Back from a maker of ride-on mowers and compact implement carriers. Their machines have a battery but no hydraulics, and owners now lift decks and blades by hand lever. They want a self-contained electro-hydraulic cylinder actuator that a dealer fits with two pins and one plug, with no oil to handle. They expect 6,000 a year.

**Fit**
- 280 mm between pins when closed, 150 mm stroke.
- 14 mm clevis pins. The machine's forks are 30 mm apart at the base and 15 mm at the rod.
- 20 mm clear radius round each pin. Forks and pin heads reach 35 mm to either side of the cylinder's axis.
- Section across the cylinder at most 160 x 90 mm, cable aside. At most 5.5 kg, filled.

**Work**
- Raise 800 kg that pushes on the rod, at 13 mm/s, in runs of up to 30 s.
- Hold it with the power off. Lower it smoothly, at no more than 30 mm/s.
- Some linkages go over centre and pull with up to 120 kg; that must also run out steadily.
- With a flat battery, one person must be able to lower the load with a common hand tool.
- Drivers hold the switch at the end of travel. That must do no harm.

**Supply**
- 12 V, about 250 W at full load, behind a 30 A fuse. Two relays swap the polarity; there are only two wires, in a sealed two-pole plug.

**Surroundings**
- Mud, hosing down and knocks, from -20 to 40 °C. It is mounted at any angle, and also upside down.

We are a machine shop that makes hydraulic cylinders. We assemble by hand, and own no foundry or press, so every die has to run at an outside supplier.

# The design

**What the cylinder has to carry**

800 kg is 7,850 N. On a 40 mm bore (1,257 mm²), with 5% lost in the seals, that asks for 6.6 MPa, plus about 0.4 MPa of back pressure from the rod side. A 32 mm bore would need over 10 MPa, which a very small gear pump leaks away. A 50 mm bore needs 56% more oil for the same speed. I take 40 mm and set the pump's relief valves to 7.4 MPa. They also deal with the driver who holds the switch: the piston stops on metal and a relief valve opens, so no limit switches are needed if the heat does no harm.

The structure is sized for an overload on a locked cylinder. Against slow overloads, valves cap both lines at 10 MPa, which means 12.6 kN of push and 9.4 kN of pull. A 20 mm rod over 430 mm between pins buckles at π²·210,000·7,854/430² = 88 kN, seven times the push. In pull the rod and its eye are weakest at their 9.6 mm thread reliefs: 9.4 kN over 72 mm² is 130 MPa, against about 305 at yield for normalised C45; preload, notch and fatigue still have to be worked out. The rod is induction hardened and chromed against mud.

**Where to put a power unit 270 mm long**

In line, floor, piston, stroke and head already use 248 of the 280 mm, and the eye takes the rest. So motor, valve block and tank lie in one line beside the cylinder, 76 mm from its axis. The tank's skin is then 43 mm from the cylinder's axis, clear of the forks' 35 mm. The tank does reach 6 mm past the closed rod pin, and its breather hood 11.

With the block near the base, the motor, which runs 127 mm behind it, would pass the base pin. The block therefore sits toward the rod end, and base-side oil has to travel back. An outside pipe would be the first thing knocked off. Instead I put a steel tube inside the cast barrel and use the gap between them, which is 1.4 mm wide along the base side's way. An O-ring on the tube parts this gap into two galleries, one for each side of the piston.

The tube is S355, honed, with a 1.4 mm wall. At 10 MPa the hoop stress is 10·20/1.4 = 143 MPa. The head screws into the barrel with M50 x 1.5 and bears on the tube alone, with 0.4 mm left under its collar, so tightening always clamps the tube.

Barrel and block are gravity die castings in A356, heat treated. Pressure die casting would be quicker, but its trapped gas leaves pores that can leak at 10 MPa and blister in heat treatment. The process asks for 1.5 to 2° of draft and machining stock on the sealing faces. Where the barrel is scooped out for the pad screws, 4.5 mm of wall is left: 10·23.3/4.5 = 52 MPa. The block's heart is thick and will shrink unless it is fed well, so the first castings must be sectioned.

**Pump and motor**

Two spur gears of module 0.8, 17 teeth and 6 mm width give 2π·0.8²·17·6 = 410 mm³ a turn, or 0.33 mm of stroke. At 3,100 rpm and 80% delivery the rod makes 13.5 mm/s. A larger, slower pump would need a reducer between it and the motor; this one runs at motor speed.

At 7.8 MPa, where the relief valve passes all the oil, the pump needs 0.41·7.8/2π = 0.51 N m, say 0.55 with friction. The motor gives 0.026 N m an ampere, so that is 21 A, or 22 A and some 260 W with its own friction, inside the 30 A fuse. It is a two-pole ferrite brush motor, reversed by polarity alone. Some 75 W of loss for 30 s would warm its 170 g of copper by about 34 K. A self-resetting breaker in one lead covers a switch that is held longer.

The armature runs in two 608 bearings. A loose slotted coupling keeps gear forces off them. The gear journals run in the pump's sintered body and cover; at most 7.8·15.2·6 = 710 N on a gear, shared by two journals, puts 355/(6·6.2) = 9.5 MPa on the shortest one. Sintering suits flat plates with pockets, but both faces must be ground, because the gears have only 0.025 mm of end play. The gears come in three widths, 0.007 mm apart, and are measured and picked to leave 0.02 to 0.03 mm in their own pocket.

**Holding, lowering and a flat battery**

A motor brake would not hold, since oil slips back through the gears. Two seated poppets do. Pump pressure lifts one and shifts a 9 mm pilot spool, whose pin opens the other against its 4.5 mm seat. The area ratio is 4:1, but the pump also presses on the piston's rod side, so 800 kg opens at 6.24/(4 - 0.75) = 1.9 MPa.

Alone, such valves let a load drop in jerks: it outruns the pump, pilot pressure falls and the valve shuts. Counterbalance valves would cure that over a wider range, but they are bulky and each needs setting. I put a loose one-way restrictor in each line instead. The base side's 0.7 mm orifice passes 0.7·0.385·√(2·6.24·10⁶/870) = 32 cm³/s under 800 kg, or 26 mm/s. The unloaded pump can follow to about 29.

For the flat battery, one release screw with a 3 mm hexagon socket joins both lines to the tank. It lies behind the restrictors, so they limit that descent too. Its single cone shuts two seats, so neither line can open alone. The seats must be cut by one tool and bedded in at the works.

**Oil at any angle**

The rod displaces 47 cm³. A tank with air over the oil would suck air when inverted. The oil therefore lies without air in an NBR bladder, inside a deep-drawn steel cup that is vented by six 2 mm holes. Mud could block a single bare hole, and then the bladder could not fold in freely. So a pressed steel hood is welded over the holes, with six slots of 5 x 2.5 mm round its rim. At full load the bladder draws 4 cm³ of air a second, which even one open slot passes at 0.3 m/s. The pump sits inside the bladder with its strainer, so there is no suction line outside it.

**Cable, assembly and service**

A 9 mm two-core cable leaves the underside of the die-cast motor bracket through a gland, whose rubber insert seals and grips it. One core goes to a brush, the other through the breaker.

The cylinder is built first: tube in, then the rod with head, eye and piston. On the block, the valves go in from both sides, then the pump, motor, bladder and tank. Two M6 screws and two dowels fix this unit to the barrel's pad; the screws go in from the side and need a ball-end key. The unit is then drawn empty through the filler and given a metered charge of VG 32. Brushes and valves can only be reached by opening the oil circuit, and refilling without air means a return to us.

**Check against the brief**

- Pins, widths and stroke: met, 280 mm closed and 430 mm open. With its draft the base lug is 28.9 mm wide; the eye is 14 mm. The base lug swings in 18 mm, the eye in 15.
- Forks: met, with 8 mm to spare.
- Section: met, 144 x 80 mm over the tank's rim and the gland nut.
- Mass: about 4.7 kg filled, an estimate; to be weighed.
- 6,000 a year: not shown; it needs outside suppliers' quotes for every die, and our hours of assembly by hand.
- 800 kg: 8.4 kN of push against 7.85, but with the seals' 5% assumed; not shown until measured. If it falls short, the relief valves must be set higher.
- 13 mm/s: missed with warm oil. With oil at 40 °C, mid-tolerance gears should make 13.5 mm/s, but unmatched ones with the widest end play, 0.039 mm, only about 12. The slip past their faces grows with the cube of the play, so matched gears with 0.03 mm lose 1.5·(0.03³ - 0.025³)/(0.039³ - 0.025³) = 0.4 and make 13.1. At 60 °C the oil is half as thick and slips twice as much, which leaves 9 to 11 mm/s. A larger pump would cure that, but needs more than the 250 W; how warm the oil gets in use has to be measured first, and then the customer must be asked to allow more power or less speed.
- 30 s runs: to be tested for heat; the breaker's trip curve must also show that it stays shut that long at 40 °C.
- Holding with the power off: to be tested on every unit.
- Lowering 800 kg: 26 mm/s by calculation, and a little more where the pump pushes too; to be tested.
- Pulling load: 120 kg runs out at 20 mm/s against the pump's 21.7, a thin margin; to be tested. Above about 140 kg it will run out in pulses. At 11 V the pump makes only 19.9, so the rod side's 0.8 mm orifice must be smaller, and the push worked out again.
- Flat battery: met, with a 3 mm key.
- Held switch: relief valve and breaker guard against it, but 0.55 N m at 3,100 rpm puts 180 W into the oil, and the breaker resets by itself. The oil's temperature has to be worked out; to be tested for heat.
- Supply: met at full load, with 22 A behind the 30 A fuse. The start takes about 85 A for an instant; to be tested with the customer's fuse.
- Any angle: the bladder keeps air out; that its folds leave the strainer free is to be tested.
- Cold, mud and hosing down: to be tested. Whether the pump can draw oil at -20 °C through its 3 mm inlet has to be worked out first. Knocks: missed as drawn, and to be tested after two changes. The power unit hangs on two M6 screws, so I would shake that joint first. The held load's oil crosses it ahead of poppets and restrictors, so 800 kg would drop if it worked loose: it needs four screws on a longer pad, which changes both castings. The overload valves lie behind the restrictors, so a sharp knock can take the cylinder past 10 MPa for a moment. They must tap the lines on the cylinder's side of the restrictors, and be sized for the oil that a knock drives out. The model below has neither of these two changes yet, and it can't be released without them.

design.py (build123d, millimetres) builds the pieces and their assembly, and ends with product, the parts list, where each made piece names the folder of its shop programs. Its other words: bodies: what moves as one, the first standing still; joins: how the copies of a body hold; joints: a tree, each at 0 in the pose drawn; flexible: thin and springy; stops: copies that meet at the end of a range; couples: gears, screws, belts and cables; followers: pushed along until they touch; springs: their two ends; cables: drawn only; order: each copy with the way it comes from, and how far; show: about six seconds of the product at work; stands: false if it is held, hung or bolted down; mounted: what a wall, door or bench holds; in_place: wound, tied or threaded where it sits; carries: the load of its use; yearly: how many are made in a year; spec: the ratings, loads, sizes and flows of such a product; drives: what moves each axis; tools: tool points with their payload; tolerances: datums, sizes and fits that matter, by piece. Part 1 of 3:

FILE: design.py
"""Electro-hydraulic linear actuator, 12 V, bore 40, rod 20, stroke 150.

The cylinder lies along y with its base pin at y = 0. Motor, valve block and tank lie in line beside it.
Outlines of round pieces are lists of (diameter, place along the axis) or (diameter, place, corner radius).
Holes are lists of steps (diameter, depth).
"""
import math

from build123d import *


# ---------------------------------------------------------------- main sizes
HEIGHT = 64
UNIT_X = 76  # cylinder axis to motor axis
BORE, ROD_D, STROKE = 40, 20, 150
CLOSED = 280  # pin to pin
OUT, EYE_TURN = 11, 42
PIN_HOLE, PIN_CHAMFER = 14.2, 15.6  # for the host's 14 mm clevis pins
DRAFT = 2  # gravity die castings
SLOPE = math.tan(math.radians(DRAFT))
POINT = 140  # drill point
LEAD_IN = 60  # the cone that an O-ring enters by
RUN, CLOSE = 0.04, 0.03  # running play, off the shaft; the closer one for the pump's journals
SPOOL_PLAY = 0.015  # of a ground spool that seals in its reamed bore
SLIP = 0.06  # play of a turned spigot
M6_CLEAR, M5_CLEAR, M3_CLEAR = 6.6, 5.5, 3.4
WASHER_T = 1.6  # DIN 127 B and DIN 7980, M6
DOWEL_D, DOWEL_L = 3, 20  # ISO 8734 pins in H7 holes, shut in at both ends
# bore and cord of the O-rings, each squeezed by a fifth
O_RINGS = {"Tube": (43, 1.5), "Head": (47, 2), "Rod": (11.5, 1.5), "Piston": (33, 2.5), "Pad": (11, 2), "Plug": (11.5, 2), "Release": (9.5, 1.5),
           "Port": (7, 1.5), "Spigot": (27.5, 1.5), "Can": (54, 1.5)}

# ---------------------------------------------------------------- barrel (y from the base pin)
BARREL_D, BARREL_START, BARREL_CORNER = 58, 23.5, 5
MOUTH_D, MOUTH_CONE, MOUTH_START, MOUTH_END = 64, 183.5, 188, 227
LUG_W, LUG_H, LUG_END, LUG_MARK = 28, 26, -13, 12
BARREL_BORE, FLOOR, FLOOR_CORNER = 45.6, 31, 2  # the floor bends under oil and load, so it meets the bore in a radius
WIDE_BORE, WIDE_END = 46.6, 173  # lets the tube's O-ring pass the rod side's port unhurt
HEAD_THREAD, HEAD_PITCH, HEAD_SEAL_BORE = 50, 1.5, 50.6
RELIEF_START, THREAD_START, THREAD_END = 208, 212, 221
BRIDGE_Y, BRIDGE_TOP = (152.5, 185), 28.8
PAD_X, PAD_BACK, PAD_Y, PAD_TOP = 37, 31, (153.5, 186), 32.5
# Two scoops make room for the pad screws and a ball-end key. Their floors follow the bore in two steps, and keep a wall of 4.5 or more.
SCOOP_FLOOR, SCOOP_NEAR, SCOOP_BLEND = 22.5, 7.5, 2
SCOOP_STEPS = [((1, 16), 9, 57.2), ((11.5, PAD_X + 9), 14, 55.6)]  # x, reach past the screw, diameter of the floor
SCOOP_RIB_X, SCOOP_RIB_Y, SCOOP_RIB_TOP = (12, PAD_BACK + 1), (BRIDGE_Y[0], 154.6), 24  # shuts the lower scoop's open side
PAD_SCREWS = [(172, 28), (164, -28)]  # y, z
SEAT_X, SEAT_W, SEAT_FLOOR, SEAT_REACH = 32.5, 6, 21.4, 6  # milled seat of their washers
PAD_DOWELS, PAD_DOWEL_HOLE = [(181, 13), (159, -13)], [(DOWEL_D, 11)]  # y, z; they keep the ports in line under a knock
BARREL_MARKS = [(0, 40, 11), (0, 64, 9), (-1, 157, 5), (12.5, 157, 8), (22.5, 157, 5)]  # ejector marks: x, y, diameter
MARK_DEPTH, PAD_MARK, PAD_MARKS_Y = 0.5, 3.6, (156.5, 183)
GALLERY_D, GALLERY_Z = 4, 16.5
PAD_PORTS = [(164, GALLERY_Z), (175, -GALLERY_Z)]  # base side, rod side
PAD_PORT_DEPTH = 25
BARREL_STOCK = 1.5

BARREL_INSIDE = [(HEAD_SEAL_BORE + 1, MOUTH_END), (HEAD_SEAL_BORE, MOUTH_END - 1), (HEAD_SEAL_BORE, THREAD_END), (HEAD_THREAD, THREAD_END),
                 (HEAD_THREAD, THREAD_START), (HEAD_SEAL_BORE, THREAD_START), (HEAD_SEAL_BORE, RELIEF_START), (WIDE_BORE + 0.8, RELIEF_START),
                 (WIDE_BORE, RELIEF_START - 1), (WIDE_BORE, WIDE_END), (BARREL_BORE, WIDE_END - 1.7), (BARREL_BORE, FLOOR, FLOOR_CORNER)]

# ---------------------------------------------------------------- cylinder tube (z from the barrel's floor)
TUBE_D, TUBE_L, TUBE_COLLAR = 42.8, 182, BARREL_BORE - 0.1
TUBE_RING_Z, TUBE_RING_ROOT, SMALL_GROOVE = 138.5, 43.2, 2  # this O-ring parts the two galleries round the tube
TUBE_HOLE, TUBE_HOLES_Z = 4, (5.8, 177)
HONED_L, TUBE_MOUTH, TUBE_END_D = 171.5, 41.6, 45  # the wide mouth lets the piston seal pass the cross holes untouched, and a 15 degree cone closes it
TUBE_FOOT = [(TUBE_COLLAR - 2 * FLOOR_CORNER, 0), (TUBE_COLLAR, FLOOR_CORNER)]  # a chamfer that clears the floor's radius
TUBE_OUTSIDE = [*TUBE_FOOT, (TUBE_COLLAR, FLOOR_CORNER + 0.6), (TUBE_D, FLOOR_CORNER + 1.6), (TUBE_D, TUBE_RING_Z - 3.5), (TUBE_COLLAR, TUBE_RING_Z - 2.5),
                (TUBE_COLLAR, TUBE_RING_Z + 2.5), (TUBE_D, TUBE_RING_Z + 3.5), (TUBE_D, HONED_L - 3), (TUBE_END_D, HONED_L - 1), (TUBE_END_D, TUBE_L)]
TUBE_INSIDE = [(TUBE_MOUTH + 0.6, TUBE_L), (TUBE_MOUTH, TUBE_L - 0.8), (TUBE_MOUTH, HONED_L + 3), (BORE, HONED_L), (BORE, 0)]

# ---------------------------------------------------------------- head (z from the barrel's mouth)
HEAD_D, HEAD_COLLAR, HEAD_TOP, HEAD_HEX, HEAD_HEX_D = 54, 13, 21, 46, 52
HEAD_STOP, HEAD_SHOULDER = -20, FLOOR + TUBE_L - MOUTH_END
HEAD_GAP = 0.4  # under the collar: the head bears on the tube alone, and at 120 N m clamps it with 15 kN
HEAD_GROOVE = (47.4, -6, 3)  # root, start, width
BUSH_D, BUSH_L, BUSH_Z = 23, 15, -12.5  # wrapped bush 20 x 23 x 15
ROD_SEAL_D, ROD_SEAL_H, ROD_SEAL_Z = 28, 5, 3  # U-cup 20 x 28 x 5
WIPER_D, WIPER_H, SEAL_WASHER_Z, SEAL_WASHER_T = 32, 6, 9, 3.5
CIRCLIP_GROOVE, CIRCLIP_SLOT, CIRCLIP_T = 33.7, 1.3, 1.2  # DIN 472, 32 x 1.2
CIRCLIP_Z = SEAL_WASHER_Z + SEAL_WASHER_T
ROD_CLEAR, SEAL_WASHER_D = 20.4, WIPER_D - 0.15
HEAD_PILOT = TUBE_MOUTH - 0.1
HEAD_INNER_END = [(29, HEAD_STOP), (30, HEAD_STOP + 0.5), (30, HEAD_STOP + 3), (HEAD_PILOT - 1, HEAD_STOP + 3), (HEAD_PILOT, HEAD_STOP + 3.5), (HEAD_PILOT, HEAD_SHOULDER),
                  (HEAD_THREAD - 2, HEAD_SHOULDER), (HEAD_THREAD, HEAD_SHOULDER + 1), (HEAD_THREAD, HEAD_GROOVE[1] + 1), (HEAD_SEAL_BORE - 0.1, HEAD_GROOVE[1] + 1),
                  (HEAD_SEAL_BORE - 0.1, HEAD_GAP), (HEAD_D - 0.6, HEAD_GAP), (HEAD_D, HEAD_GAP + 0.3)]
HEAD_OUTER_END = [(HEAD_D, HEAD_COLLAR - 1), (HEAD_HEX_D, HEAD_COLLAR), (HEAD_HEX_D, HEAD_TOP - 1), (HEAD_HEX_D - 2, HEAD_TOP)]
HEAD_INSIDE = [(WIPER_D + 1, HEAD_TOP), (WIPER_D, HEAD_TOP - 1), (WIPER_D, SEAL_WASHER_Z), (ROD_SEAL_D + 0.8, SEAL_WASHER_Z), (ROD_SEAL_D, SEAL_WASHER_Z - 0.8),
               (ROD_SEAL_D, ROD_SEAL_Z), (BUSH_D + 0.6, ROD_SEAL_Z), (BUSH_D, ROD_SEAL_Z - 0.6), (BUSH_D, BUSH_Z), (ROD_CLEAR, BUSH_Z), (ROD_CLEAR, HEAD_STOP)]

# ---------------------------------------------------------------- rod and piston (z from the piston's stop face), and eye
EYE_NECK = 26  # rod's end to the pin
ROD_L = CLOSED - EYE_NECK - FLOOR
ROD_THREAD, ROD_PITCH, SPIGOT_D, NUT_SEAT, ROD_SHOULDER = 12, 1.75, 14, 13.5, 26
ROD_GROOVE = (11.6, 19, SMALL_GROOVE)
ROD_RELIEF, ROD_END = (9.6, NUT_SEAT, 3), 0.7
CHROME = 0.02  # the plating, which the bare rod leaves room for
ROD_BARE = ROD_D - RUN - 2 * CHROME
STUD_L, STUD_RELIEF = 17, (9.6, -3, 3)
ROD_TAPPED = [(ROD_THREAD, 20), (10.2, 24)]
ROD_OUTSIDE = [(ROD_THREAD - 2.4, ROD_END), (ROD_THREAD, ROD_END + 1.2), (ROD_THREAD, NUT_SEAT + 3), (SPIGOT_D - 0.8, NUT_SEAT + 3), (SPIGOT_D - SLIP, NUT_SEAT + 3.8),
               (SPIGOT_D - SLIP, ROD_SHOULDER), (ROD_D - 1.6, ROD_SHOULDER), (ROD_BARE, ROD_SHOULDER + 2.2), (ROD_BARE, ROD_L - 0.5), (ROD_D - 1, ROD_L)]
PISTON_D, PISTON_L, NUT_ROOM = 39.6, ROD_SHOULDER, 26
SKIRT_D, SKIRT_L, SKIRT_HOLE = 32, 6, 3  # the stop on the barrel's floor, with holes that let the oil in behind it
WEAR_GROOVE, SEAL_GROOVE = (36, 8.5, 5), (33, 17, 3.2)
PISTON_OUTSIDE = [(SKIRT_D - 0.6, 0), (SKIRT_D, 0.3), (SKIRT_D, SKIRT_L), (PISTON_D - 1.6, SKIRT_L), (PISTON_D, SKIRT_L + 0.8), (PISTON_D, PISTON_L - 2), (PISTON_D - 2, PISTON_L)]
PISTON_INSIDE = [(SPIGOT_D + 1, PISTON_L), (SPIGOT_D, PISTON_L - 1), (SPIGOT_D, NUT_SEAT), (NUT_ROOM, NUT_SEAT), (NUT_ROOM, 0)]
EYE_D, EYE_W, EYE_COLLAR_D, EYE_COLLAR_H, EYE_STOCK, FORGE_DRAFT = 30, 14, 23.5, 4, 1, 7
EYE_STUD = [(ROD_THREAD - 2.4, -STUD_L), (ROD_THREAD, 1.2 - STUD_L), (ROD_THREAD, 0), (EYE_COLLAR_D - 1.6, 0), (EYE_COLLAR_D, 0.8), (EYE_COLLAR_D, EYE_COLLAR_H + 2)]

# ---------------------------------------------------------------- valve block (x from the motor axis, y from the motor face)
BLOCK_Y, BLOCK_L, BLOCK_TOP = 148, 40, 33
BLOCK_X = (PAD_X - UNIT_X, 34.3)
RIM, POCKET_FLOOR, CORE_D, CORE_STEP = 3, 22, (60, 62), 21
LEDGE_Y, LEDGE_TOP, BLEND = 19.5, 25.5, 1.5  # the upper pocket is shallower at the motor's end
LEDGE_MARK = (-27.5, 9.5, 14)  # an ejector's pad: x, y, diameter
WINDOW_Y, WINDOW_Z, WINDOW_X = (22.5, 35), (-13, 17), 27
PAD_POCKET_Y, PAD_POCKET_Z, PAD_POCKET_X = (9, 33), (-6, 6), -27  # keeps the casting's wall even
BLOCK_STOCK = 1.5
TANK_BOSS_D, TANK_LIP_D, PUMP_FACE, TANK_GROOVE = 62.6, 60.6, 50, (59, 43.8, 3.3)  # the groove holds the bladder's bead
MOTOR_SPIGOT_D, MOTOR_SPIGOT_L = 30, 5
COUPLING_ROOM, SHAFT_HOLE, COUPLING_END = 8.6, 6.6, 47.3
TANK_SCREWS = [(x, z) for x in (-28.5, 28.5) for z in (-28.5, 28.5)]
MOTOR_SCREWS = [(x, z) for x in (-28.5, 28.5) for z in (-23.5, 23.5)]
M6_DEEP, M6_SHORT, M5_TAPPED = [(6, 11), (5, 12.6)], [(6, 10), (5, 11.6)], [(5, 10.3), (4.2, 11.7)]
VALVE_X, VALVE_Y, VALVE_BOSS_D, VALVE_TOP = 11.5, 21.5, 24.5, 33.5
SPOOL_BORE, SEAT_BORE, SEAT_Z, SEAT_H = 9, 11, 10, 4
PLUG_D, PLUG_THREAD, PLUG_PITCH, PLUG_Z, PLUG_L, PLUG_HEAD, PLUG_KEY = 18, 14, 1.5, 19.5, 14.5, 3, 6
VALVE_HOLE = [(PLUG_D + 1, 2.5), (15, 5.8), (PLUG_THREAD, 16.3), (12.5, VALVE_TOP - SEAT_Z - SEAT_H), (SEAT_BORE, VALVE_TOP - SEAT_Z)]
VALVE_LEADS = {VALVE_HOLE[1][0]: 15.8}  # a step's diameter, and where its lead-in starts
RELEASE_X, RELEASE_BOSS_D, RELEASE_MOUTH, RELEASE_KEY = -20, 17, (14, 6.3), 3
# The release screw's hole crosses the rod side's gallery and ends in the base side's. One cone shuts both, on two seats with the tank's vent between them,
# so both open together. One tool, true to a quarter of a degree, cuts the two seats. They are narrow, so that 4 N m beds both in at the works; after that 3 N m shuts them.
RELEASE_D, RELEASE_THREAD, RELEASE_CONE, SEAT_LAND = 12, 10, 60, 0.2
ROD_SEAT_D, ROD_SEAT_Z = 7.5, 33  # z from the hole's mouth
CONE_RISE = 0.5 / math.tan(math.radians(RELEASE_CONE / 2))  # along the axis, for each mm of diameter
RELEASE_APEX = ROD_SEAT_Z + (ROD_SEAT_D + SEAT_LAND) * CONE_RISE
BASE_SEAT_Z = RELEASE_APEX - (GALLERY_D + SEAT_LAND) * CONE_RISE
RELEASE_HOLE = [RELEASE_MOUTH, (RELEASE_D, 13.5), (RELEASE_THREAD + 0.5, 19), (RELEASE_THREAD, ROD_SEAT_Z - 1.7), (9, ROD_SEAT_Z), (ROD_SEAT_D, BASE_SEAT_Z),
                (GALLERY_D, BLOCK_TOP + GALLERY_Z)]
RELEASE_LEADS = {RELEASE_D: 13.2}
SNAP_WIRE, SNAP_GAP, SNAP_Z, SNAP_SLOT = 1, 5, 2, 1.1  # DIN 7993 B 14 in the mouth: the screw's stop when open
VENT_D, RELEASE_VENT_Z = 3, BASE_SEAT_Z - BLOCK_TOP
RELEASE_VENT_L = PUMP_FACE - VALVE_Y - 3.1  # its flat end stays 1 from the base seat, and its flank 1.4 from the rod seat
DRAIN_X = -11.3  # from the shaft seal to the tank
OVERLOAD_X = -16.7
CARTRIDGE_THREAD, FINE_PITCH = 8, 1
OVERLOAD_HOLE = [(CARTRIDGE_THREAD, 10), (7, 12), (VENT_D, PUMP_FACE - VALVE_Y)]
FILL_Y, FILL_Z, FILL_PLUG_L, FILL_PROUD = 29, 2, 8, 1  # DIN 906 M8 x 1 in the window's floor
FILL_HOLE = [(CARTRIDGE_THREAD, 9), (7, 10.6)]
FILL_WAY_X, FILL_SLOT_END, FILL_SLOT_H = 18.3, 26.5, 2  # a drilling, and a slot that leads from under the pump to the tank
PAD_RING_SEAT, PORT_RING_SEAT = (15, 1.55), (10, 1.15)
PAD_RINGS = [(VALVE_Y + math.copysign(2.25, y - BLOCK_Y - VALVE_Y), z) for y, z in PAD_PORTS]  # each takes in a restrictor's room and the barrel's port
FEED_D, FEED_X, FEED_Z, PORT_RING_Z = 3.5, 8.2, 7.4, 7  # from the pump to the spool's ends, under the shoulders of the valve seats

# ---------------------------------------------------------------- slow-return restrictors (z from the nose)
# One lies loose in each gallery. Oil on its way to the cylinder lifts it and passes its flats; oil on its way out seats it, and must take the orifice.
BASE_ORIFICE, ROD_ORIFICE = 0.7, 0.8
RESTRICTOR_HEX, RESTRICTOR_L, RESTRICTOR_NOSE, RESTRICTOR_LIFT, RESTRICTOR_BORE = 5, 8, 2.4, 1.2, (2.5, 6)
RESTRICTOR_ROOM = (6, RESTRICTOR_LIFT + RESTRICTOR_L - (GALLERY_D - RESTRICTOR_NOSE) / 2)
RESTRICTOR_OUTSIDE = [(RESTRICTOR_NOSE, 0), (6.2, (6.2 - RESTRICTOR_NOSE) / 2), (6.2, RESTRICTOR_L - 0.7), (4.8, RESTRICTOR_L)]

# ---------------------------------------------------------------- load-holding valves and release screw
ORIFICE, LIFT, SPOOL_TRAVEL = 4.5, 1.5, 2
SEAT_D = SEAT_BORE + 0.03  # ground; the load presses it onto its shoulder
SEAT_OUTSIDE = [(SEAT_BORE - 0.4, 0), (SEAT_D, 0.6), (SEAT_D, SEAT_H)]
POPPET_D, POPPET_NOSE, POPPET_L, POPPET_POCKET, POPPET_VENT = 8, 2.5, 13.5, (5.5, 9.5), (1.5, 5)
POPPET_GUIDE = POPPET_D - 0.12  # loose enough for the cone to find its seat
POPPET_Z = SEAT_Z + SEAT_H - (ORIFICE - POPPET_NOSE) / 2
POPPET_OUTSIDE = [(POPPET_NOSE, 0), (POPPET_GUIDE, (POPPET_GUIDE - POPPET_NOSE) / 2), (POPPET_GUIDE, POPPET_L - 0.3), (POPPET_D - 0.6, POPPET_L)]
GUIDE_DEPTH = POPPET_Z + POPPET_L + LIFT - PLUG_Z
SPOOL_LAND, SPOOL_PIN, SPOOL_END = 4, 2.8, POPPET_Z - (SPOOL_TRAVEL - LIFT)
SPOOL_HALF = [(SPOOL_BORE - SPOOL_PLAY, SPOOL_LAND - 0.3), (SPOOL_BORE - 0.6, SPOOL_LAND), (SPOOL_PIN + 1, SPOOL_LAND), (SPOOL_PIN, SPOOL_LAND + 0.5), (SPOOL_PIN, SPOOL_END)]
PLUG_GROOVE = (11.8, PLUG_L - PLUG_HEAD - 3, 3)
PLUG_OUTSIDE = [(PLUG_THREAD - 2, 0), (PLUG_THREAD, 1), (PLUG_THREAD, PLUG_L - PLUG_HEAD), (PLUG_D, PLUG_L - PLUG_HEAD), (PLUG_D, PLUG_L - 0.3), (PLUG_D - 0.6, PLUG_L)]
PLUG_SOCKET, RELEASE_SOCKET, CHIP_ROOM, KEY_PLAY = 3.5, 3.5, 0.7, 0.05
RELEASE_TOP, RELEASE_FACE_D, RELEASE_TURNS = 1, 11.5, 2  # z from the hole's mouth
RELEASE_FLANGE_D, RELEASE_FLANGE_Z = RELEASE_MOUTH[0] - 0.2, SNAP_Z + SNAP_WIRE / 2 + RELEASE_TURNS * FINE_PITCH
RELEASE_THREAD_Z, RELEASE_FLATS, RELEASE_NOSE_D = (19.5, 29.3), 7, 8.1  # the rod side's oil passes the thread along two flats
RELEASE_GROOVES = [(9.6, 10, SMALL_GROOVE), (6.8, 13, RELEASE_THREAD_Z[0] - 13), (6.8, RELEASE_THREAD_Z[1], 2)]  # O-ring, waist, neck
RELEASE_HEAD = [(RELEASE_FACE_D - 0.6, RELEASE_TOP), (RELEASE_FACE_D, RELEASE_TOP + 0.3), (RELEASE_FACE_D, RELEASE_FLANGE_Z), (RELEASE_FLANGE_D, RELEASE_FLANGE_Z)]
RELEASE_STEM = [(RELEASE_FLANGE_D, RELEASE_FLANGE_Z + 1), (RELEASE_D - 0.1, RELEASE_FLANGE_Z + 1), (RELEASE_D - 0.1, RELEASE_GROOVES[1][1]), (RELEASE_THREAD, RELEASE_GROOVES[1][1])]
RELEASE_POINT = [(RELEASE_THREAD, RELEASE_THREAD_Z[1] - 0.7), (RELEASE_THREAD - 1.4, RELEASE_THREAD_Z[1]), (RELEASE_NOSE_D, RELEASE_THREAD_Z[1]),
                 *[(d, RELEASE_APEX - d * CONE_RISE) for d in (RELEASE_NOSE_D, GALLERY_D - 0.8)]]

# ---------------------------------------------------------------- relief cartridges
CARTRIDGE_L, CARTRIDGE_NOSE, CARTRIDGE_HEX, CARTRIDGE_INLET, CARTRIDGE_VENT_Z = 16.5, 9.5, 11, 1.6, 11.2
CARTRIDGE_APEX, CARTRIDGE_CONE = 1.1, 118  # the ball seats in a cone, cut last and coined with a ball; it touches on 1.8 across, clear of the inlet's edge
COPPER_RING = (11.5, 8.2, 1)  # DIN 7603, under each cartridge
CARTRIDGE_IN = CARTRIDGE_NOSE - COPPER_RING[2]
CARTRIDGE_GROOVE = (6.6, CARTRIDGE_NOSE - 2.3, 1.5)  # it leaves a collar under the shoulder, which centres the ring
CARTRIDGE_OUTSIDE = [(CARTRIDGE_THREAD - 1.4, 0), (CARTRIDGE_THREAD, 0.7), (CARTRIDGE_THREAD, CARTRIDGE_NOSE), (CARTRIDGE_HEX, CARTRIDGE_NOSE), (CARTRIDGE_HEX + 2, CARTRIDGE_NOSE + 0.6),
                     (CARTRIDGE_HEX + 2, CARTRIDGE_L - 0.6), (CARTRIDGE_HEX, CARTRIDGE_L)]
CARTRIDGE_CORE, ADJUSTER_THREAD = 4.2, (5, 6)
CARTRIDGE_FLOOR = CARTRIDGE_APEX + CARTRIDGE_CORE / 2 / math.tan(math.radians(CARTRIDGE_CONE / 2))
RELIEF_BALL, ADJUSTER_L = 3.5, 4
# springs: wire, outside, active coils, free length, fitted length
RELIEF_SPRING = (0.7, 3.9, 5, 9.5, 8.25)  # 19 N on the seat: 7.4 MPa
OVERLOAD_SPRING = (0.7, 3.9, 5, 9.5, 7.8)  # 25 N: 10 MPa
POPPET_SPRING = (0.4, 5, 6, 14.7, POPPET_POCKET[1] + LIFT)  # 1.6 N: opens at 1 bar
RELIEF_BALL_Z = CARTRIDGE_APEX + RELIEF_BALL / 2 / math.sin(math.radians(CARTRIDGE_CONE / 2))
RELIEF_SPRING_Z = RELIEF_BALL_Z + math.sqrt(RELIEF_BALL**2 - (RELIEF_SPRING[1] - 2 * RELIEF_SPRING[0]) ** 2) / 2

# ---------------------------------------------------------------- gear pump, 0.41 cm3 a turn
MODULE, TEETH, BACKLASH, GEAR_W, JOURNAL = 0.8, 17, 0.06, 6, 6
CENTRES, GEAR_D = MODULE * TEETH, MODULE * (TEETH + 2)
# Gears come in three widths, 0.007 apart, of which the middle one is drawn; they are measured and picked to leave an end play of 0.02 to 0.03.
GEAR_PLAY, POCKET_BAND, GEAR_BAND = 0.025, 0.01, 0.004  # the end play, which oil slips through, and plus or minus on the pockets' depth and the gears' width
GEAR_T = GEAR_W - GEAR_PLAY
PUMP_X, PUMP_W, PUMP_H, COVER_H, PUMP_T, PUMP_CORNER = CENTRES / 2, 37, 31, 36, 13, 5
PUMP_SCREWS = [(PUMP_X + x, y) for x in (-13.5, 13.5) for y in (-10.5, 10.5)]
DOWELS = [(PUMP_X - 7, -12), (PUMP_X + 7, 12)]
DOWEL_HOLE = [(DOWEL_D, 4.5)]
POCKET_D, PORT_D, PORT_Y = GEAR_D + 0.08, 3.6, 5.3  # under load the journals take 0.015 of the tips' 0.04
TRAP_W, TRAP_H = 2.5, 0.6  # grooves from the ports, on both sides of the gears, let out the oil that two pairs of teeth shut in
TRAP_Y = math.pi * MODULE * math.cos(math.radians(20)) ** 2 / 2 + TRAP_W / 2  # the middle of their round ends
JOURNAL_TOP, IDLER_FOOT, DRIVE_FOOT = 17, -6.5, -15
IDLER_VENT = 2.5  # drains the room under the idler's journal
TANG_T, TANG_L = 2.5, 5
SHUTTLE_BORE, SHUTTLE_WAIST, SHUTTLE_LAND, SHUTTLE_TRAVEL = 5, 3, (2.9, 5.3), 2  # the pressure side pushes it over, and its waist joins the other side to the tank
SHUTTLE_HOLE = [(CARTRIDGE_THREAD, 10), (7, 11.7)]
SHUTTLE_END = COVER_H / 2 - CARTRIDGE_IN - SHUTTLE_TRAVEL
SHUTTLE_HALF = [(SHUTTLE_WAIST, SHUTTLE_LAND[0]), *[(SHUTTLE_BORE - SPOOL_PLAY, z) for z in SHUTTLE_LAND], (SHUTTLE_WAIST, SHUTTLE_LAND[1]), (SHUTTLE_WAIST, SHUTTLE_END)]
INLET_HOLE, STRAINER_NECK = [(5, 3), (VENT_D, PUMP_T / 2)], 2.4
STRAINER_D, STRAINER_Z = 10, (2, 10)
COUPLING_D, COUPLING_L, COUPLING_Y, COUPLING_CHAMFER, SLOT_W, SLOT_L = 8, 39.6, 7.2, 0.4, 2.6, 5.2

# ---------------------------------------------------------------- tank (z from the block's face)
TANK_D, TANK_L, TANK_T, TANK_CORNER, TANK_BEND = 66, 98, 1.5, 6, 1.5
TANK_FLANGE, TANK_RIM_D, TANK_EAR = 68, 71, 5.5
TANK_BORE = TANK_D - 2 * TANK_T
VENTS, TANK_VENT, TANK_VENT_R = 6, 2, 9  # air comes and goes round the bladder by these holes in the cup's end
HOOD_D, HOOD_H, HOOD_T, HOOD_SLOT = 30, 5, 1, (5, 2.5)  # keeps mud off the holes; it stands on the feet between its slots, and each hole lies behind a foot
# The oil lies in a rubber bladder without air, so the pump draws in any attitude. Its bead is squeezed by a fifth between spigot and cup.
BLADDER_T, BLADDER_L, BLADDER_END_D, BLADDER_CORNER = 1, 95.5, 61.6, 8  # drawn full
BEAD_Z, BEAD_L, BEAD_SQUEEZE = TANK_GROOVE[1] - BLOCK_L + 0.4, 2.5, 0.5

# ---------------------------------------------------------------- motor (z from the block's face, toward the tank)
MOTOR_D, FLANGE_T, FLANGE_D, FLANGE_EAR, BRACKET_L = 60, 5, 67, 6, 20
DIE_DRAFT, DIE_STOCK = 1.5, 0.5
CAN_SEAT_D, CAN_SEAT_L, CAN_GROOVE = 56.4, 8, (54, -25, SMALL_GROOVE)
# A pin on the barrel's side and a notch in the can let it fit one way only; the fixture that sets anchor plate and magnets takes the can by the same notch.
CAN_PIN_D, CAN_PIN_L, CAN_PIN_Z, CAN_NOTCH_W, CAN_NOTCH_L = 2, 4, -20.4, 2.5, 1.7  # ISO 8752
SPIGOT_GROOVE = (27.6, 1.5, SMALL_GROOVE)
CAVITY_D, CAVITY_FLOOR, HUB_D, WEB_HOLE = 50, -4, 28, 18
SHAFT_D, BEARING_D, BEARING_W = 8, 22, 7  # 608 bearings
TRACK_D = 7  # for a lip seal 7 x 22 x 7; it passes the front bearing untouched
BEARING_PRESS = BEARING_D - 0.01  # the front bearing's seat
FRONT_BEARING_Z, LIP_SEAL_Z = CAVITY_FLOOR - BEARING_W, MOTOR_SPIGOT_L - BEARING_W - 0.3
POLE_ANGLE = 45  # magnets and brushes lie on this one axis
POST_R, POST_D, POST_Z = 21.5, 6.4, -16.5
POSTS = [(s * POST_R, 0) for s in (1, -1)]
CARD_POSTS = [(x * math.cos(math.radians(POLE_ANGLE)), -x * math.sin(math.radians(POLE_ANGLE))) for x, _ in POSTS]
M3_TAPPED, M3_WAVE = [(3, 8.8), (2.5, 9.8)], (7, 3.2, 0.5)
# Two tie bolts run from the flange's face, between the magnets, to a plate in the can's end.
TIE_R, TIE_ANGLE, TIE_L, TIE_BOSS, TIE_SEAT, TIE_RING = 23.3, POLE_ANGLE + 90, 110, 9, (6.5, 4.7), (6, 3.2, 0.5)
TIES = [(s * TIE_R * math.cos(math.radians(TIE_ANGLE)), s * TIE_R * math.sin(math.radians(TIE_ANGLE))) for s in (1, -1)]
ANCHOR_D, ANCHOR_HOLE, ANCHOR_T, ANCHOR_Z, ANCHOR_SINK = 53.8, 26, 3, -113.2, 4  # it stands on the can's corner
GLAND_BOSS_W, GLAND_FACE, GLAND_Z, CABLE_D = 23, 39, -10, 9
GLAND_THREAD, GLAND_PITCH, GLAND_HEX, GLAND_NOSE, GLAND_HEAD, GLAND_BORE = 14, 1.5, 17, 7.4, 5.5, 9.5
CABLE_SEAL = (13, 8.5, 6)  # squeezed by a fifth between hole and cable, which it also grips
GLAND_MOUTH, GLAND_HOLE = (14.5, 2), [(GLAND_THREAD, 10.3), (12.5, 12.7), (GLAND_BORE, 16)]
GLAND_GROOVE = (11.7, -2.5, 2.5)  # thread relief to DIN 76
GLAND_OUTSIDE = [(GLAND_THREAD - 2, -GLAND_NOSE), (GLAND_THREAD, 1 - GLAND_NOSE), (GLAND_THREAD, 0), (GLAND_HEX, 0), (20, 0.8), (20, GLAND_HEAD - 2.8),
                 (GLAND_HEX - 0.2, GLAND_HEAD - 2), (GLAND_HEX - 0.2, GLAND_HEAD - 0.4), (GLAND_HEX - 1, GLAND_HEAD)]
CAN_T, CAN_L, CAN_CORNER, CAN_BOSS_D, CAN_BOSS_L, CAN_BOSS_CORNER = 3, 98.5, 6, 25.6, 8.5, 3.5  # the wall carries the magnets' flux
CAN_FLOOR = -BRACKET_L - CAN_L - CAN_BOSS_L + CAN_T
WAVE_H = 1.2
REAR_BEARING_Z = CAN_FLOOR + WAVE_H
MAGNET_Z, MAGNET_L, MAGNET_BORE, MAGNET_ARC = -97, 52, 43.5, 110
ARMATURE_D, SHEET_T, SHEETS, STACK_Z = 42, 0.5, 100, -96
STACK_L = SHEETS * SHEET_T
COMMUTATOR_D, COMMUTATOR_Z, COMMUTATOR_L = 18, -33, 16.5
COMMUTATOR_NOSE = (11, 5)  # a moulded cone that spreads the brushes as the armature goes in: diameter at its tip, length
CORE_SEAT, SHAFT_COLLAR, SHAFT_END = 10, 12, 12  # stack and commutator are pressed over knurls, up to the collar between them
SHAFT_REAR = [(SHAFT_D - 1, REAR_BEARING_Z), (SHAFT_D, REAR_BEARING_Z + 0.5), (SHAFT_D, REAR_BEARING_Z + BEARING_W), (CORE_SEAT - 0.6, REAR_BEARING_Z + BEARING_W),
              (CORE_SEAT, REAR_BEARING_Z + BEARING_W + 0.6), (CORE_SEAT, STACK_Z + STACK_L), (SHAFT_COLLAR, STACK_Z + STACK_L)]
SHAFT_FRONT = [(TRACK_D - 1.4, SHAFT_END), (TRACK_D, SHAFT_END - 1), (TRACK_D, CAVITY_FLOOR + 1), (SHAFT_D, CAVITY_FLOOR), (SHAFT_D, FRONT_BEARING_Z), (CORE_SEAT - 0.6, FRONT_BEARING_Z),
               (CORE_SEAT, FRONT_BEARING_Z - 0.6), (CORE_SEAT, COMMUTATOR_Z), (SHAFT_COLLAR, COMMUTATOR_Z)]
STACK_BORE = CORE_SEAT - 0.04
SLOTS, TOOTH_W, SLOT_ROOT, SLOT_TOP, SLOT_MOUTH = 12, 3, 10, 19, 2
PEGS, PEG_R, PEG_D, PEG_H = 4, 7.5, 2, 0.25  # half-sheared pegs lock the sheets into one stack, with their slots in line
SLOT_COAT, END_COAT, END_TURN = 0.25, 0.5, 11  # epoxy between steel and winding
BRUSH_W, BRUSH_H, BRUSH_END = 6, 9, 18.5
BRUSH_SPRING = (0.4, 5.5, 4, 10, 4.2)
# Each brush's lead leaves by a ferrule that runs in a slot of the cover. It follows the wear, and stops the brush at radius 6.3 until the commutator is in.
LEAD_R, LEAD_D, LEAD_H, LEAD_SLOT, BRUSH_WEAR = 16.5, 2.6, 2, 3, 2.5
CARD_D, CARD_HOLE, CARD_T, CARD_H, CARD_WALL, CARD_COVER_T = 49.4, 21, 2, 11.2, 1.5, 0.8
CARD_Z = POST_Z - CARD_COVER_T - CARD_H
CARD_COVER, CARD_COVER_CORNER = (48.4, 42.4), 19  # passes between the tie bolts
BREAKER, BREAKER_R, BREAKER_TAGS, TAG_HOLE = (15, 5, CARD_H - CARD_T - 0.2), 16.5, 5, 4
BREAKER_WINDOW = (12, 3.6)  # through the card, so that the breaker feels the winding's heat
TAG_HOLES = [(BREAKER_TAGS, BREAKER_R), (-BREAKER_TAGS, BREAKER_R)]

# ---------------------------------------------------------------- connector (z from the cable's end)
PLUG_BARREL, SLEEVE_D, SLEEVE_Z, CONNECTOR_L, WIRE_D, WIRE_X = 17, 24, (29, 54), 75, 3, 3.5
CONNECTOR_AT, CONNECTOR_TURN = (185, 144, SLEEVE_D / 2), 25.5


# ================================================================ helpers
def half_section(outline, plane=Plane.XZ):
    """The face between an outline's points, to revolve about the plane's upright axis."""
    with BuildSketch(plane) as section:
        Polygon(*[(p[0] / 2, p[1]) for p in outline], align=None)
        for d, z, r in (p for p in outline if len(p) == 3):
            fillet(section.vertices().sort_by_distance((d / 2, z, 0))[0], r)
    return section.sketch.faces()[0] if plane is Plane.XY else section.sketch


def solid(outline):
    """An outline closed through the axis."""
    return [(0, outline[0][1]), *outline, (0, outline[-1][1])]


def point_length(d, angle=POINT):
    return d / 2 / math.tan(math.radians(angle / 2))


class SteppedHole(BasePartObject):
    """Steps down from the surface; those whose diameter is in pointed end in the drill's cone, and those in leads start with a lead-in."""

    def __init__(self, steps, pointed=(), above=0.0, leads=None, mode=Mode.SUBTRACT):
        outline, level = [(0, above)], above
        for (d, depth), (next_d, _) in zip(steps, [*steps[1:], (0, 0)]):
            if leads and d in leads:
                outline.append((leads[d], level))
                level -= point_length(leads[d] - d, LEAD_IN)
            outline += [(d, level), (d, -depth)]
            level = -depth - (point_length(d - next_d) if d in pointed else 0)
        face = Face(Wire.make_polygon([(d / 2, 0, z) for d, z in [*outline, (0, level)]]))
        super().__init__(Solid.revolve(face, 360, Axis.Z), mode=mode)


class DrilledHole(SteppedHole):
    """A stepped hole whose last step ends in the drill's cone."""

    def __init__(self, steps, leads=None):
        super().__init__(steps, [steps[-1][0]], leads=leads)


class Countersink(BasePartObject):
    """A cone down from the surface, where it has the diameter d."""

    def __init__(self, d, angle=90, above=0.0):
        depth = point_length(d, angle)
        face = Face(Wire.make_polygon([(0, 0, -depth), (d / 2 * (1 + above / depth), 0, above), (0, 0, above)]))
        super().__init__(Solid.revolve(face, 360, Axis.Z), mode=Mode.SUBTRACT)


class Groove(BasePartObject):
    """A square groove round z, from its root out to the diameter given."""

    def __init__(self, root, start, width, to=80, rotation=(0, 0, 0)):
        corners = [(root, start), (to, start), (to, start + width), (root, start + width)]
        face = Face(Wire.make_polygon([(d / 2, 0, z) for d, z in corners]))
        super().__init__(Solid.revolve(face, 360, Axis.Z), rotation=rotation, mode=Mode.SUBTRACT)


def drafted(xs, ys, z_from, z_to, corner, edge=0.0, slope=SLOPE):
    """A rounded block that has its sizes at z_to and widens toward z_from by the draft."""
    grow = abs(z_to - z_from) * slope
    with BuildPart(mode=Mode.PRIVATE) as block:
        for z, more in ((z_from, grow), (z_to, 0)):
            with BuildSketch(Plane.XY.offset(z)), Locations((sum(xs) / 2, sum(ys) / 2)):
                RectangleRounded(abs(xs[1] - xs[0]) + 2 * more, abs(ys[1] - ys[0]) + 2 * more, corner + more)
        loft(ruled=True)
        if edge:
            fillet(block.edges().filter_by_position(Axis.Z, z_to - 0.01, z_to + 0.01), edge)
    return block.part


def cast_boss(d, z_from, z_to, edge):
    """The half section of a round boss along z that has its diameter at z_to."""
    return half_section([(0, z_from), (d + 2 * abs(z_to - z_from) * SLOPE, z_from), (d, z_to, edge), (0, z_to)])


def facing(origin, way):
    return Plane(origin=origin, z_dir=way).location


ALONG_Y = (-90, 0, 0)  # turns a piece's z onto the product's y


# ================================================================ cylinder
def scoop(y, side, xs, reach, floor_d):
    """One step of the room round a pad screw."""
    with BuildPart(mode=Mode.PRIVATE) as room:
        add(drafted(xs, (y - side * SCOOP_NEAR, y + side * reach), side * PAD_TOP, side * SCOOP_FLOOR, 3))
        with Locations((0, y, 0)):
            Cylinder(floor_d / 2, 4 * reach, rotation=ALONG_Y, mode=Mode.SUBTRACT)
        foot = [e for e in room.edges().filter_by(Axis.Y) if abs(math.hypot(e.center().X, e.center().Z) - floor_d / 2) < 0.01 and abs(e.center().Z) < SCOOP_FLOOR + 0.01]
        if foot:
            fillet(foot, 4 * SCOOP_BLEND)
        fillet([e for e in room.edges() if all(abs(v.Z) < PAD_TOP - 0.01 for v in e.vertices()) and e.bounding_box().size.Y < 2 * SCOOP_NEAR - 6], SCOOP_BLEND)
    return room.part


def barrel_casting():
    """Barrel, lug and side pad as they leave the die, parted at z = 0, without the core."""
    raw_d, raw_end = MOUTH_D + 2, MOUTH_END + BARREL_STOCK
    raw_cone = MOUTH_CONE + (MOUTH_START - MOUTH_CONE) * (raw_d - BARREL_D) / (MOUTH_D - BARREL_D)
    with BuildPart() as casting:
        revolve(half_section([(0, BARREL_START - 0.6), (BARREL_D, BARREL_START + 0.4, BARREL_CORNER), (BARREL_D, MOUTH_CONE), (raw_d, raw_cone), (raw_d, raw_end), (0, raw_end + 1.2)],
                             Plane.XY), axis=Axis.Y)
        for side in (1, -1):
            add(drafted((-LUG_W / 2, LUG_W / 2), (LUG_END, FLOOR), 0, side * LUG_H / 2, 1.5, 1.2))
        fillet([e for e in casting.edges() if abs(e.center().Y - BARREL_START) < 1 and e.bounding_box().size.Y < 1 and 10 < math.hypot(e.center().X, e.center().Z) < 20], 2.5)
        for (y, z), mark in zip(PAD_SCREWS, PAD_MARKS_Y):
            side = math.copysign(1, z)
            add(drafted((-4, PAD_X - 3), BRIDGE_Y, 0, side * BRIDGE_TOP, 3, 1.2))
            add([scoop(y, side, *step) for step in SCOOP_STEPS], mode=Mode.SUBTRACT)
            add(drafted((PAD_BACK, PAD_X + BARREL_STOCK), PAD_Y, 0, side * PAD_TOP, 1.5, 1))
            with Locations(facing((0, 0, side * LUG_H / 2), (0, 0, side))):
                Cone(LUG_MARK / 2 - 0.5, LUG_MARK / 2, 0.8, align=(Align.CENTER, Align.CENTER, Align.MAX), mode=Mode.SUBTRACT)
            with Locations(facing(((PAD_BACK + PAD_X) / 2 + 0.3, mark, side * PAD_TOP), (0, 0, side))):
                Cone(PAD_MARK / 2 - 0.2, PAD_MARK / 2, MARK_DEPTH, align=(Align.CENTER, Align.CENTER, Align.MAX), mode=Mode.SUBTRACT)
        add(drafted(SCOOP_RIB_X, SCOOP_RIB_Y, 2 - SCOOP_FLOOR, -SCOOP_RIB_TOP, 0.9, 0.6))
        for x, y, d in BARREL_MARKS:
            with Locations((x, y, (BARREL_D / 2 if y < BRIDGE_Y[0] else BRIDGE_TOP) - MARK_DEPTH * (1.4 if y < BRIDGE_Y[0] else 1))):
                Cone(d / 2, d / 2 + 0.6, 2, align=(Align.CENTER, Align.CENTER, Align.MIN), mode=Mode.SUBTRACT)
    return casting.part


def make_barrel():
    with BuildPart() as barrel:
        add(barrel_casting())
        revolve(half_section([(MOUTH_D, MOUTH_START - 0.3), (MOUTH_D, MOUTH_END - 1), (MOUTH_D - 2, MOUTH_END), *BARREL_INSIDE, (0, FLOOR), (0, MOUTH_END + 5),
                              (MOUTH_D + 3, MOUTH_END + 5), (MOUTH_D + 3, MOUTH_START - 0.3)], Plane.XY), axis=Axis.Y, mode=Mode.SUBTRACT)
        split(bisect_by=Plane.YZ.offset(PAD_X), keep=Keep.BOTTOM)
        with Locations(facing((0, 0, 0), (1, 0, 0))):
            Hole(PIN_HOLE / 2, LUG_W)
        with Locations(*[facing((side * LUG_W / 2, 0, 0), (side, 0, 0)) for side in (1, -1)]):
            Countersink(PIN_CHAMFER, above=1)
        for y, z in PAD_SCREWS:
            with BuildSketch(Plane.XY.offset(math.copysign(SEAT_FLOOR, z))):
                with Locations((SEAT_X - SEAT_W / 2, y)):
                    SlotCenterToCenter(2 * SEAT_REACH, SEAT_W, rotation=90)
            extrude(amount=math.copysign(PAD_TOP, z), mode=Mode.SUBTRACT)
        with Locations(*[facing((PAD_X, y, z), (1, 0, 0)) for y, z in PAD_SCREWS]):
            SteppedHole([(M6_CLEAR, PAD_X - SEAT_X + 1)])
        with Locations(*[facing((PAD_X, y, z), (1, 0, 0)) for y, z in PAD_PORTS]):
            DrilledHole([(GALLERY_D, PAD_PORT_DEPTH)])
        with Locations(*[facing((PAD_X, y, z), (1, 0, 0)) for y, z in PAD_DOWELS]):
            DrilledHole(PAD_DOWEL_HOLE)
    return barrel.part


def make_cylinder_tube():
    with BuildPart() as tube:
        revolve(half_section(TUBE_OUTSIDE + TUBE_INSIDE), axis=Axis.Z)
        Groove(TUBE_RING_ROOT, TUBE_RING_Z - SMALL_GROOVE / 2, SMALL_GROOVE)
        with Locations(*[facing((0, 0, z), (1, 0, 0)) for z in TUBE_HOLES_Z]):
            Hole(TUBE_HOLE / 2, TUBE_D)
    return tube.part


def make_head():
    with BuildPart() as head:
        revolve(half_section(HEAD_INNER_END + HEAD_OUTER_END + HEAD_INSIDE), axis=Axis.Z)
        Groove(*HEAD_GROOVE)
        Groove(ROD_D, CIRCLIP_Z, CIRCLIP_SLOT, CIRCLIP_GROOVE)
        with BuildSketch(Plane.XY.offset(HEAD_COLLAR)):
            Circle(HEAD_D)
            RegularPolygon(HEAD_HEX / 2, 6, major_radius=False, rotation=30, mode=Mode.SUBTRACT)
        extrude(amount=HEAD_TOP, mode=Mode.SUBTRACT)
    return head.part


def ring(outer, inner, height):
    """A plain ring that stands on z = 0."""
    with BuildPart() as part:
        with BuildSketch():
            Circle(outer / 2)
            Circle(inner / 2, mode=Mode.SUBTRACT)
        extrude(amount=height)
    return part.part


def make_seal_washer():
    return ring(SEAL_WASHER_D, ROD_CLEAR, SEAL_WASHER_T)

def make_rod():
    with BuildPart() as rod:
        revolve(half_section(solid(ROD_OUTSIDE)), axis=Axis.Z)
        Groove(*ROD_RELIEF)
        Groove(*ROD_GROOVE)
        with Locations((0, 0, ROD_L)):
            DrilledHole(ROD_TAPPED)
    return rod.part


def make_piston():
    with BuildPart() as piston:
        revolve(half_section(PISTON_OUTSIDE + PISTON_INSIDE), axis=Axis.Z)
        Groove(*WEAR_GROOVE)
        Groove(*SEAL_GROOVE)
        with Locations(facing((0, 0, SKIRT_L / 2), (1, 0, 0))):
            Hole(SKIRT_HOLE / 2, SKIRT_D)
    return piston.part


def eye_forging():
    """Ring, neck, collar and stud as forged, parted at x = 0; z runs from the rod's end."""
    lean, half = math.tan(math.radians(FORGE_DRAFT)), EYE_W / 2 + EYE_STOCK
    stud, collar = ROD_THREAD + 2 * EYE_STOCK + 1, EYE_COLLAR_D + 2 * EYE_STOCK
    with BuildPart() as forging:
        rim = EYE_D - 2 * half * lean
        revolve(half_section([(0, -half), (rim, -half, 4), (EYE_D, 0), (rim, half, 4), (0, half)], Plane(origin=(0, 0, EYE_NECK), x_dir=(0, 0, 1), z_dir=(0, 1, 0))),
                axis=Axis((0, 0, EYE_NECK), (1, 0, 0)))
        revolve(half_section([(0, -STUD_L - 2), (stud, -STUD_L - 1, 1.5), (stud, -2, 2), (collar, -1, 1.5), (collar, EYE_COLLAR_H - 0.5, 1.5), (18, EYE_COLLAR_H + 1), (0, EYE_COLLAR_H + 1)]),
                axis=Axis.Z)
        for z, thick, wide in ((EYE_COLLAR_H - 1, 21, 21.5), (EYE_COLLAR_H + 3, 16, 20), (EYE_COLLAR_H + 8, 13.5, 20), (EYE_NECK - 8, 12.5, 24)):
            with BuildSketch(Plane.XY.offset(z)):
                Ellipse(thick / 2, wide / 2)
        loft()
    return forging.part


def make_rod_eye():
    with BuildPart() as eye:
        add(eye_forging())
        revolve(half_section([(0, -STUD_L), *EYE_STUD, (40, EYE_STUD[-1][1]), (40, -STUD_L - 5), (0, -STUD_L - 5)]), axis=Axis.Z, mode=Mode.SUBTRACT)
        Groove(*STUD_RELIEF)
        with Locations(*[facing((side * EYE_W / 2, 0, EYE_NECK), (side, 0, 0)) for side in (1, -1)]):
            Cylinder(EYE_D / 2 + 1, 5, align=(Align.CENTER, Align.CENTER, Align.MIN), mode=Mode.SUBTRACT)
        with Locations(facing((0, 0, EYE_NECK), (1, 0, 0))):
            Hole(PIN_HOLE / 2, EYE_W)
        with Locations(*[facing((side * EYE_W / 2, 0, EYE_NECK), (side, 0, 0)) for side in (1, -1)]):
            Countersink(PIN_CHAMFER)
    return eye.part


# ================================================================ valve block
def window(out=12):
    """The recess in the block's outer side, which a slide forms."""
    return Rot(0, 90, 0) * drafted((-WINDOW_Z[1], -WINDOW_Z[0]), WINDOW_Y, BLOCK_X[1] + out, WINDOW_X, 1.5, 1)


def pad_pocket(out=12):
    """The recess behind the barrel's pad, which a second slide forms."""
    return Rot(0, 90, 0) * drafted(PAD_POCKET_Z, PAD_POCKET_Y, BLOCK_X[0] - out, PAD_POCKET_X, 3, 2)


def block_heart():
    """The round body between motor and tank, with the two valve bosses blended into it."""
    (near_d, far_d), raw_boss, raw_end = CORE_D, TANK_BOSS_D + 2, PUMP_FACE + BLOCK_STOCK
    with BuildPart() as heart:
        revolve(half_section([(0, 1), (near_d, 1), (near_d, CORE_STEP - 1.5, 2), (far_d, CORE_STEP + 1.5, 2), (far_d, BLOCK_L), (raw_boss, BLOCK_L), (raw_boss, raw_end), (0, raw_end + 1.2)],
                             Plane.XY), axis=Axis.Y)
        for side in (1, -1):
            spot = Pos(VALVE_X, VALVE_Y)
            revolve(spot * cast_boss(VALVE_BOSS_D, side * 12, side * VALVE_TOP, 1), axis=Axis(spot.position, (0, 0, 1)))
            fillet(heart.edges(Select.NEW), BLEND)
    return heart.part


def block_casting():
    """The block as it leaves the die, parted at z = 0, without what slides and pins form."""
    inner_x, inner_y = (BLOCK_X[0] + RIM + 0.5, BLOCK_X[1] - RIM), (RIM + 0.3, BLOCK_L - RIM - 0.3)
    with BuildPart() as casting:
        for side in (1, -1):
            add(drafted((BLOCK_X[0] - BLOCK_STOCK, BLOCK_X[1]), (-BLOCK_STOCK, BLOCK_L + BLOCK_STOCK), 0, side * BLOCK_TOP, 2, 0.8, SLOPE * 0.75))
            add(drafted(inner_x, inner_y, side * (BLOCK_TOP + 1), side * POCKET_FLOOR, 1.8, 1.2), mode=Mode.SUBTRACT)
        add(drafted((VALVE_X + 10, inner_x[1] - 0.6), (17, 24.5), -BLOCK_TOP, -16, 1.8, 1.2), mode=Mode.SUBTRACT)
        add(drafted((BLOCK_X[0] + 1, BLOCK_X[1] - 1), (1, LEDGE_Y), POCKET_FLOOR - 2, LEDGE_TOP, 1.2, 1))
        add(block_heart())
        with Locations((*LEDGE_MARK[:2], LEDGE_TOP)):
            Cone(LEDGE_MARK[2] / 2 + 0.3, LEDGE_MARK[2] / 2, 2 * MARK_DEPTH)
        spot = Pos(RELEASE_X, VALVE_Y)
        revolve(spot * cast_boss(RELEASE_BOSS_D, -12, -BLOCK_TOP, 0.8), axis=Axis(spot.position, (0, 0, 1)))
        # bosses round the screws, run into the rim
        for x, z in TANK_SCREWS:
            add(screw_boss(facing((x, BLOCK_L - 1, 0), (0, -1, 0)), z, 5.4, BLOCK_TOP - 0.3, 12.8))
        for x, z in MOTOR_SCREWS:
            add(screw_boss(facing((x, 1, 0), (0, 1, 0)), z, 5.2, abs(z) + 5, 14))
        for y, z in PAD_SCREWS:
            add(screw_boss(facing((BLOCK_X[0] + 1, y - BLOCK_Y, 0), (1, 0, 0)), z, 5.3, BLOCK_TOP - 0.5, 14))
        add(drafted((VALVE_X + 10, BLOCK_X[1] - 1), (17.5, 20.5), 18, 27, 1.2, 1))
        for side in (1, -1):  # webs from the valve bosses to the tank screws' bosses
            add(drafted((VALVE_X + 7, VALVE_X + 15), (25.4, 31), side * 19, side * 29.5, 1.2, 1))
    return casting.part


def screw_boss(root, z, r, top, length):
    """A round-topped boss that lies along a screw and stands on the pocket's floor."""
    way, side = Plane(root).z_dir, math.copysign(1, z)
    plane = Plane(origin=root.position, x_dir=Vector(0, 0, side).cross(way), z_dir=way)
    foot, crown = POCKET_FLOOR - 2, top - r
    with BuildPart(mode=Mode.PRIVATE) as boss:
        with BuildSketch(plane):
            with BuildLine():
                flank = Line((r + (crown - foot) * SLOPE, foot), (r, crown))
                arc = TangentArc(flank @ 1, (-r, crown), tangent=flank % 1)
                Polyline(arc @ 1, (-r - (crown - foot) * SLOPE, foot), flank @ 0)
            make_face()
        extrude(amount=length + 1)
        split(bisect_by=Plane(origin=root.position + way * length + Vector(0, 0, side * top), z_dir=way + Vector(0, 0, side * 2 * SLOPE)), keep=Keep.BOTTOM)
        fillet([e for e in boss.faces().sort_by(Axis(root.position, way))[-1].edges() if abs(e.center().Z) > foot + 0.1], 1.2)
    return boss.part


TANK_SPIGOT = [(TANK_LIP_D - 1, PUMP_FACE), (TANK_LIP_D, PUMP_FACE - 1), (TANK_LIP_D, TANK_GROOVE[1] + 1), (TANK_BOSS_D, TANK_GROOVE[1] + 1), (TANK_BOSS_D, BLOCK_L)]


def make_valve_block():
    pump_face = lambda spots: [facing((x, PUMP_FACE, z), (0, 1, 0)) for x, z in spots]
    pad_face = lambda spots: [facing((BLOCK_X[0], y, z), (-1, 0, 0)) for y, z in spots]
    with BuildPart() as block:
        add(block_casting())
        add([window(), pad_pocket()], mode=Mode.SUBTRACT)
        # turned: both faces, the tank's spigot, the motor's register and the shaft's way
        revolve(half_section([(120, BLOCK_L), *TANK_SPIGOT[::-1], (SHAFT_HOLE, PUMP_FACE), (SHAFT_HOLE, COUPLING_END + point_length(2)),
                              (COUPLING_ROOM, COUPLING_END), (COUPLING_ROOM, MOTOR_SPIGOT_L + 1), (MOTOR_SPIGOT_D, MOTOR_SPIGOT_L + 1), (MOTOR_SPIGOT_D, 0.8), (MOTOR_SPIGOT_D + 0.8, 0),
                              (120, 0), (120, -6), (0, -6), (0, PUMP_FACE + 6), (120, PUMP_FACE + 6)], Plane.XY), axis=Axis.Y, mode=Mode.SUBTRACT)
        Groove(*TANK_GROOVE, rotation=ALONG_Y)
        split(bisect_by=Plane.YZ.offset(BLOCK_X[0]), keep=Keep.TOP)
        # screws and dowels
        with Locations(*[facing((x, BLOCK_L, z), (0, 1, 0)) for x, z in TANK_SCREWS], *pad_face([(y - BLOCK_Y, z) for y, z in PAD_SCREWS])):
            DrilledHole(M6_SHORT)
        with Locations(*[facing((x, 0, z), (0, -1, 0)) for x, z in MOTOR_SCREWS]):
            DrilledHole(M6_DEEP)
        with Locations(*pump_face(PUMP_SCREWS)):
            DrilledHole(M5_TAPPED)
        with Locations(*pump_face([(x, -y) for x, y in DOWELS])):
            DrilledHole(DOWEL_HOLE)
        with Locations(*pad_face([(y - BLOCK_Y, z) for y, z in PAD_DOWELS])):
            DrilledHole(PAD_DOWEL_HOLE)
        # the valve bore, and the release screw's
        with Locations(*[facing((VALVE_X, VALVE_Y, side * VALVE_TOP), (0, 0, side)) for side in (1, -1)]):
            SteppedHole([*VALVE_HOLE, (SPOOL_BORE, VALVE_TOP)], above=1, leads=VALVE_LEADS)
        with Locations(facing((RELEASE_X, VALVE_Y, -BLOCK_TOP), (0, 0, -1))):
            DrilledHole(RELEASE_HOLE, RELEASE_LEADS)
            Groove(RELEASE_D, -SNAP_Z - SNAP_SLOT / 2, SNAP_SLOT, RELEASE_MOUTH[0] + SNAP_WIRE)
            with Locations((0, 0, -ROD_SEAT_Z)):
                Countersink(ROD_SEAT_D + SEAT_LAND, RELEASE_CONE, above=0.2)
        # oil ways
        with Locations(*pump_face([(PUMP_X, side * PORT_RING_Z) for side in (1, -1)])):
            SteppedHole([PORT_RING_SEAT])
        with Locations(*pump_face([(FEED_X, side * FEED_Z) for side in (1, -1)])):
            DrilledHole([(FEED_D, PUMP_FACE - VALVE_Y)])
        with Locations(*pump_face([(OVERLOAD_X, side * GALLERY_Z) for side in (1, -1)])):
            SteppedHole(OVERLOAD_HOLE, (7, VENT_D))
        with Locations(*pump_face([(RELEASE_X, RELEASE_VENT_Z)])):
            SteppedHole([(VENT_D, RELEASE_VENT_L)])
        with Locations(*pump_face([(DRAIN_X, 0)])):
            DrilledHole([(GALLERY_D, PUMP_FACE - MOTOR_SPIGOT_L)])
        with Locations(*pad_face(PAD_RINGS)):
            SteppedHole([PAD_RING_SEAT])
        with Locations(*pad_face([(VALVE_Y, side * GALLERY_Z) for side in (1, -1)])):
            DrilledHole([RESTRICTOR_ROOM, (GALLERY_D, VALVE_X - BLOCK_X[0] - 4)])
        # the filler
        with Locations(facing((WINDOW_X, FILL_Y, FILL_Z), (1, 0, 0))):
            DrilledHole(FILL_HOLE)
        with Locations(*pump_face([(FILL_WAY_X, FILL_Z)])):
            DrilledHole([(VENT_D, PUMP_FACE - FILL_Y)])
        with BuildSketch(Plane.XZ.offset(-PUMP_FACE)), Locations(((FILL_WAY_X + FILL_SLOT_END) / 2, FILL_Z)):
            SlotCenterToCenter(FILL_SLOT_END - FILL_WAY_X, VENT_D)
        extrude(amount=FILL_SLOT_H, mode=Mode.SUBTRACT)
    return block.part
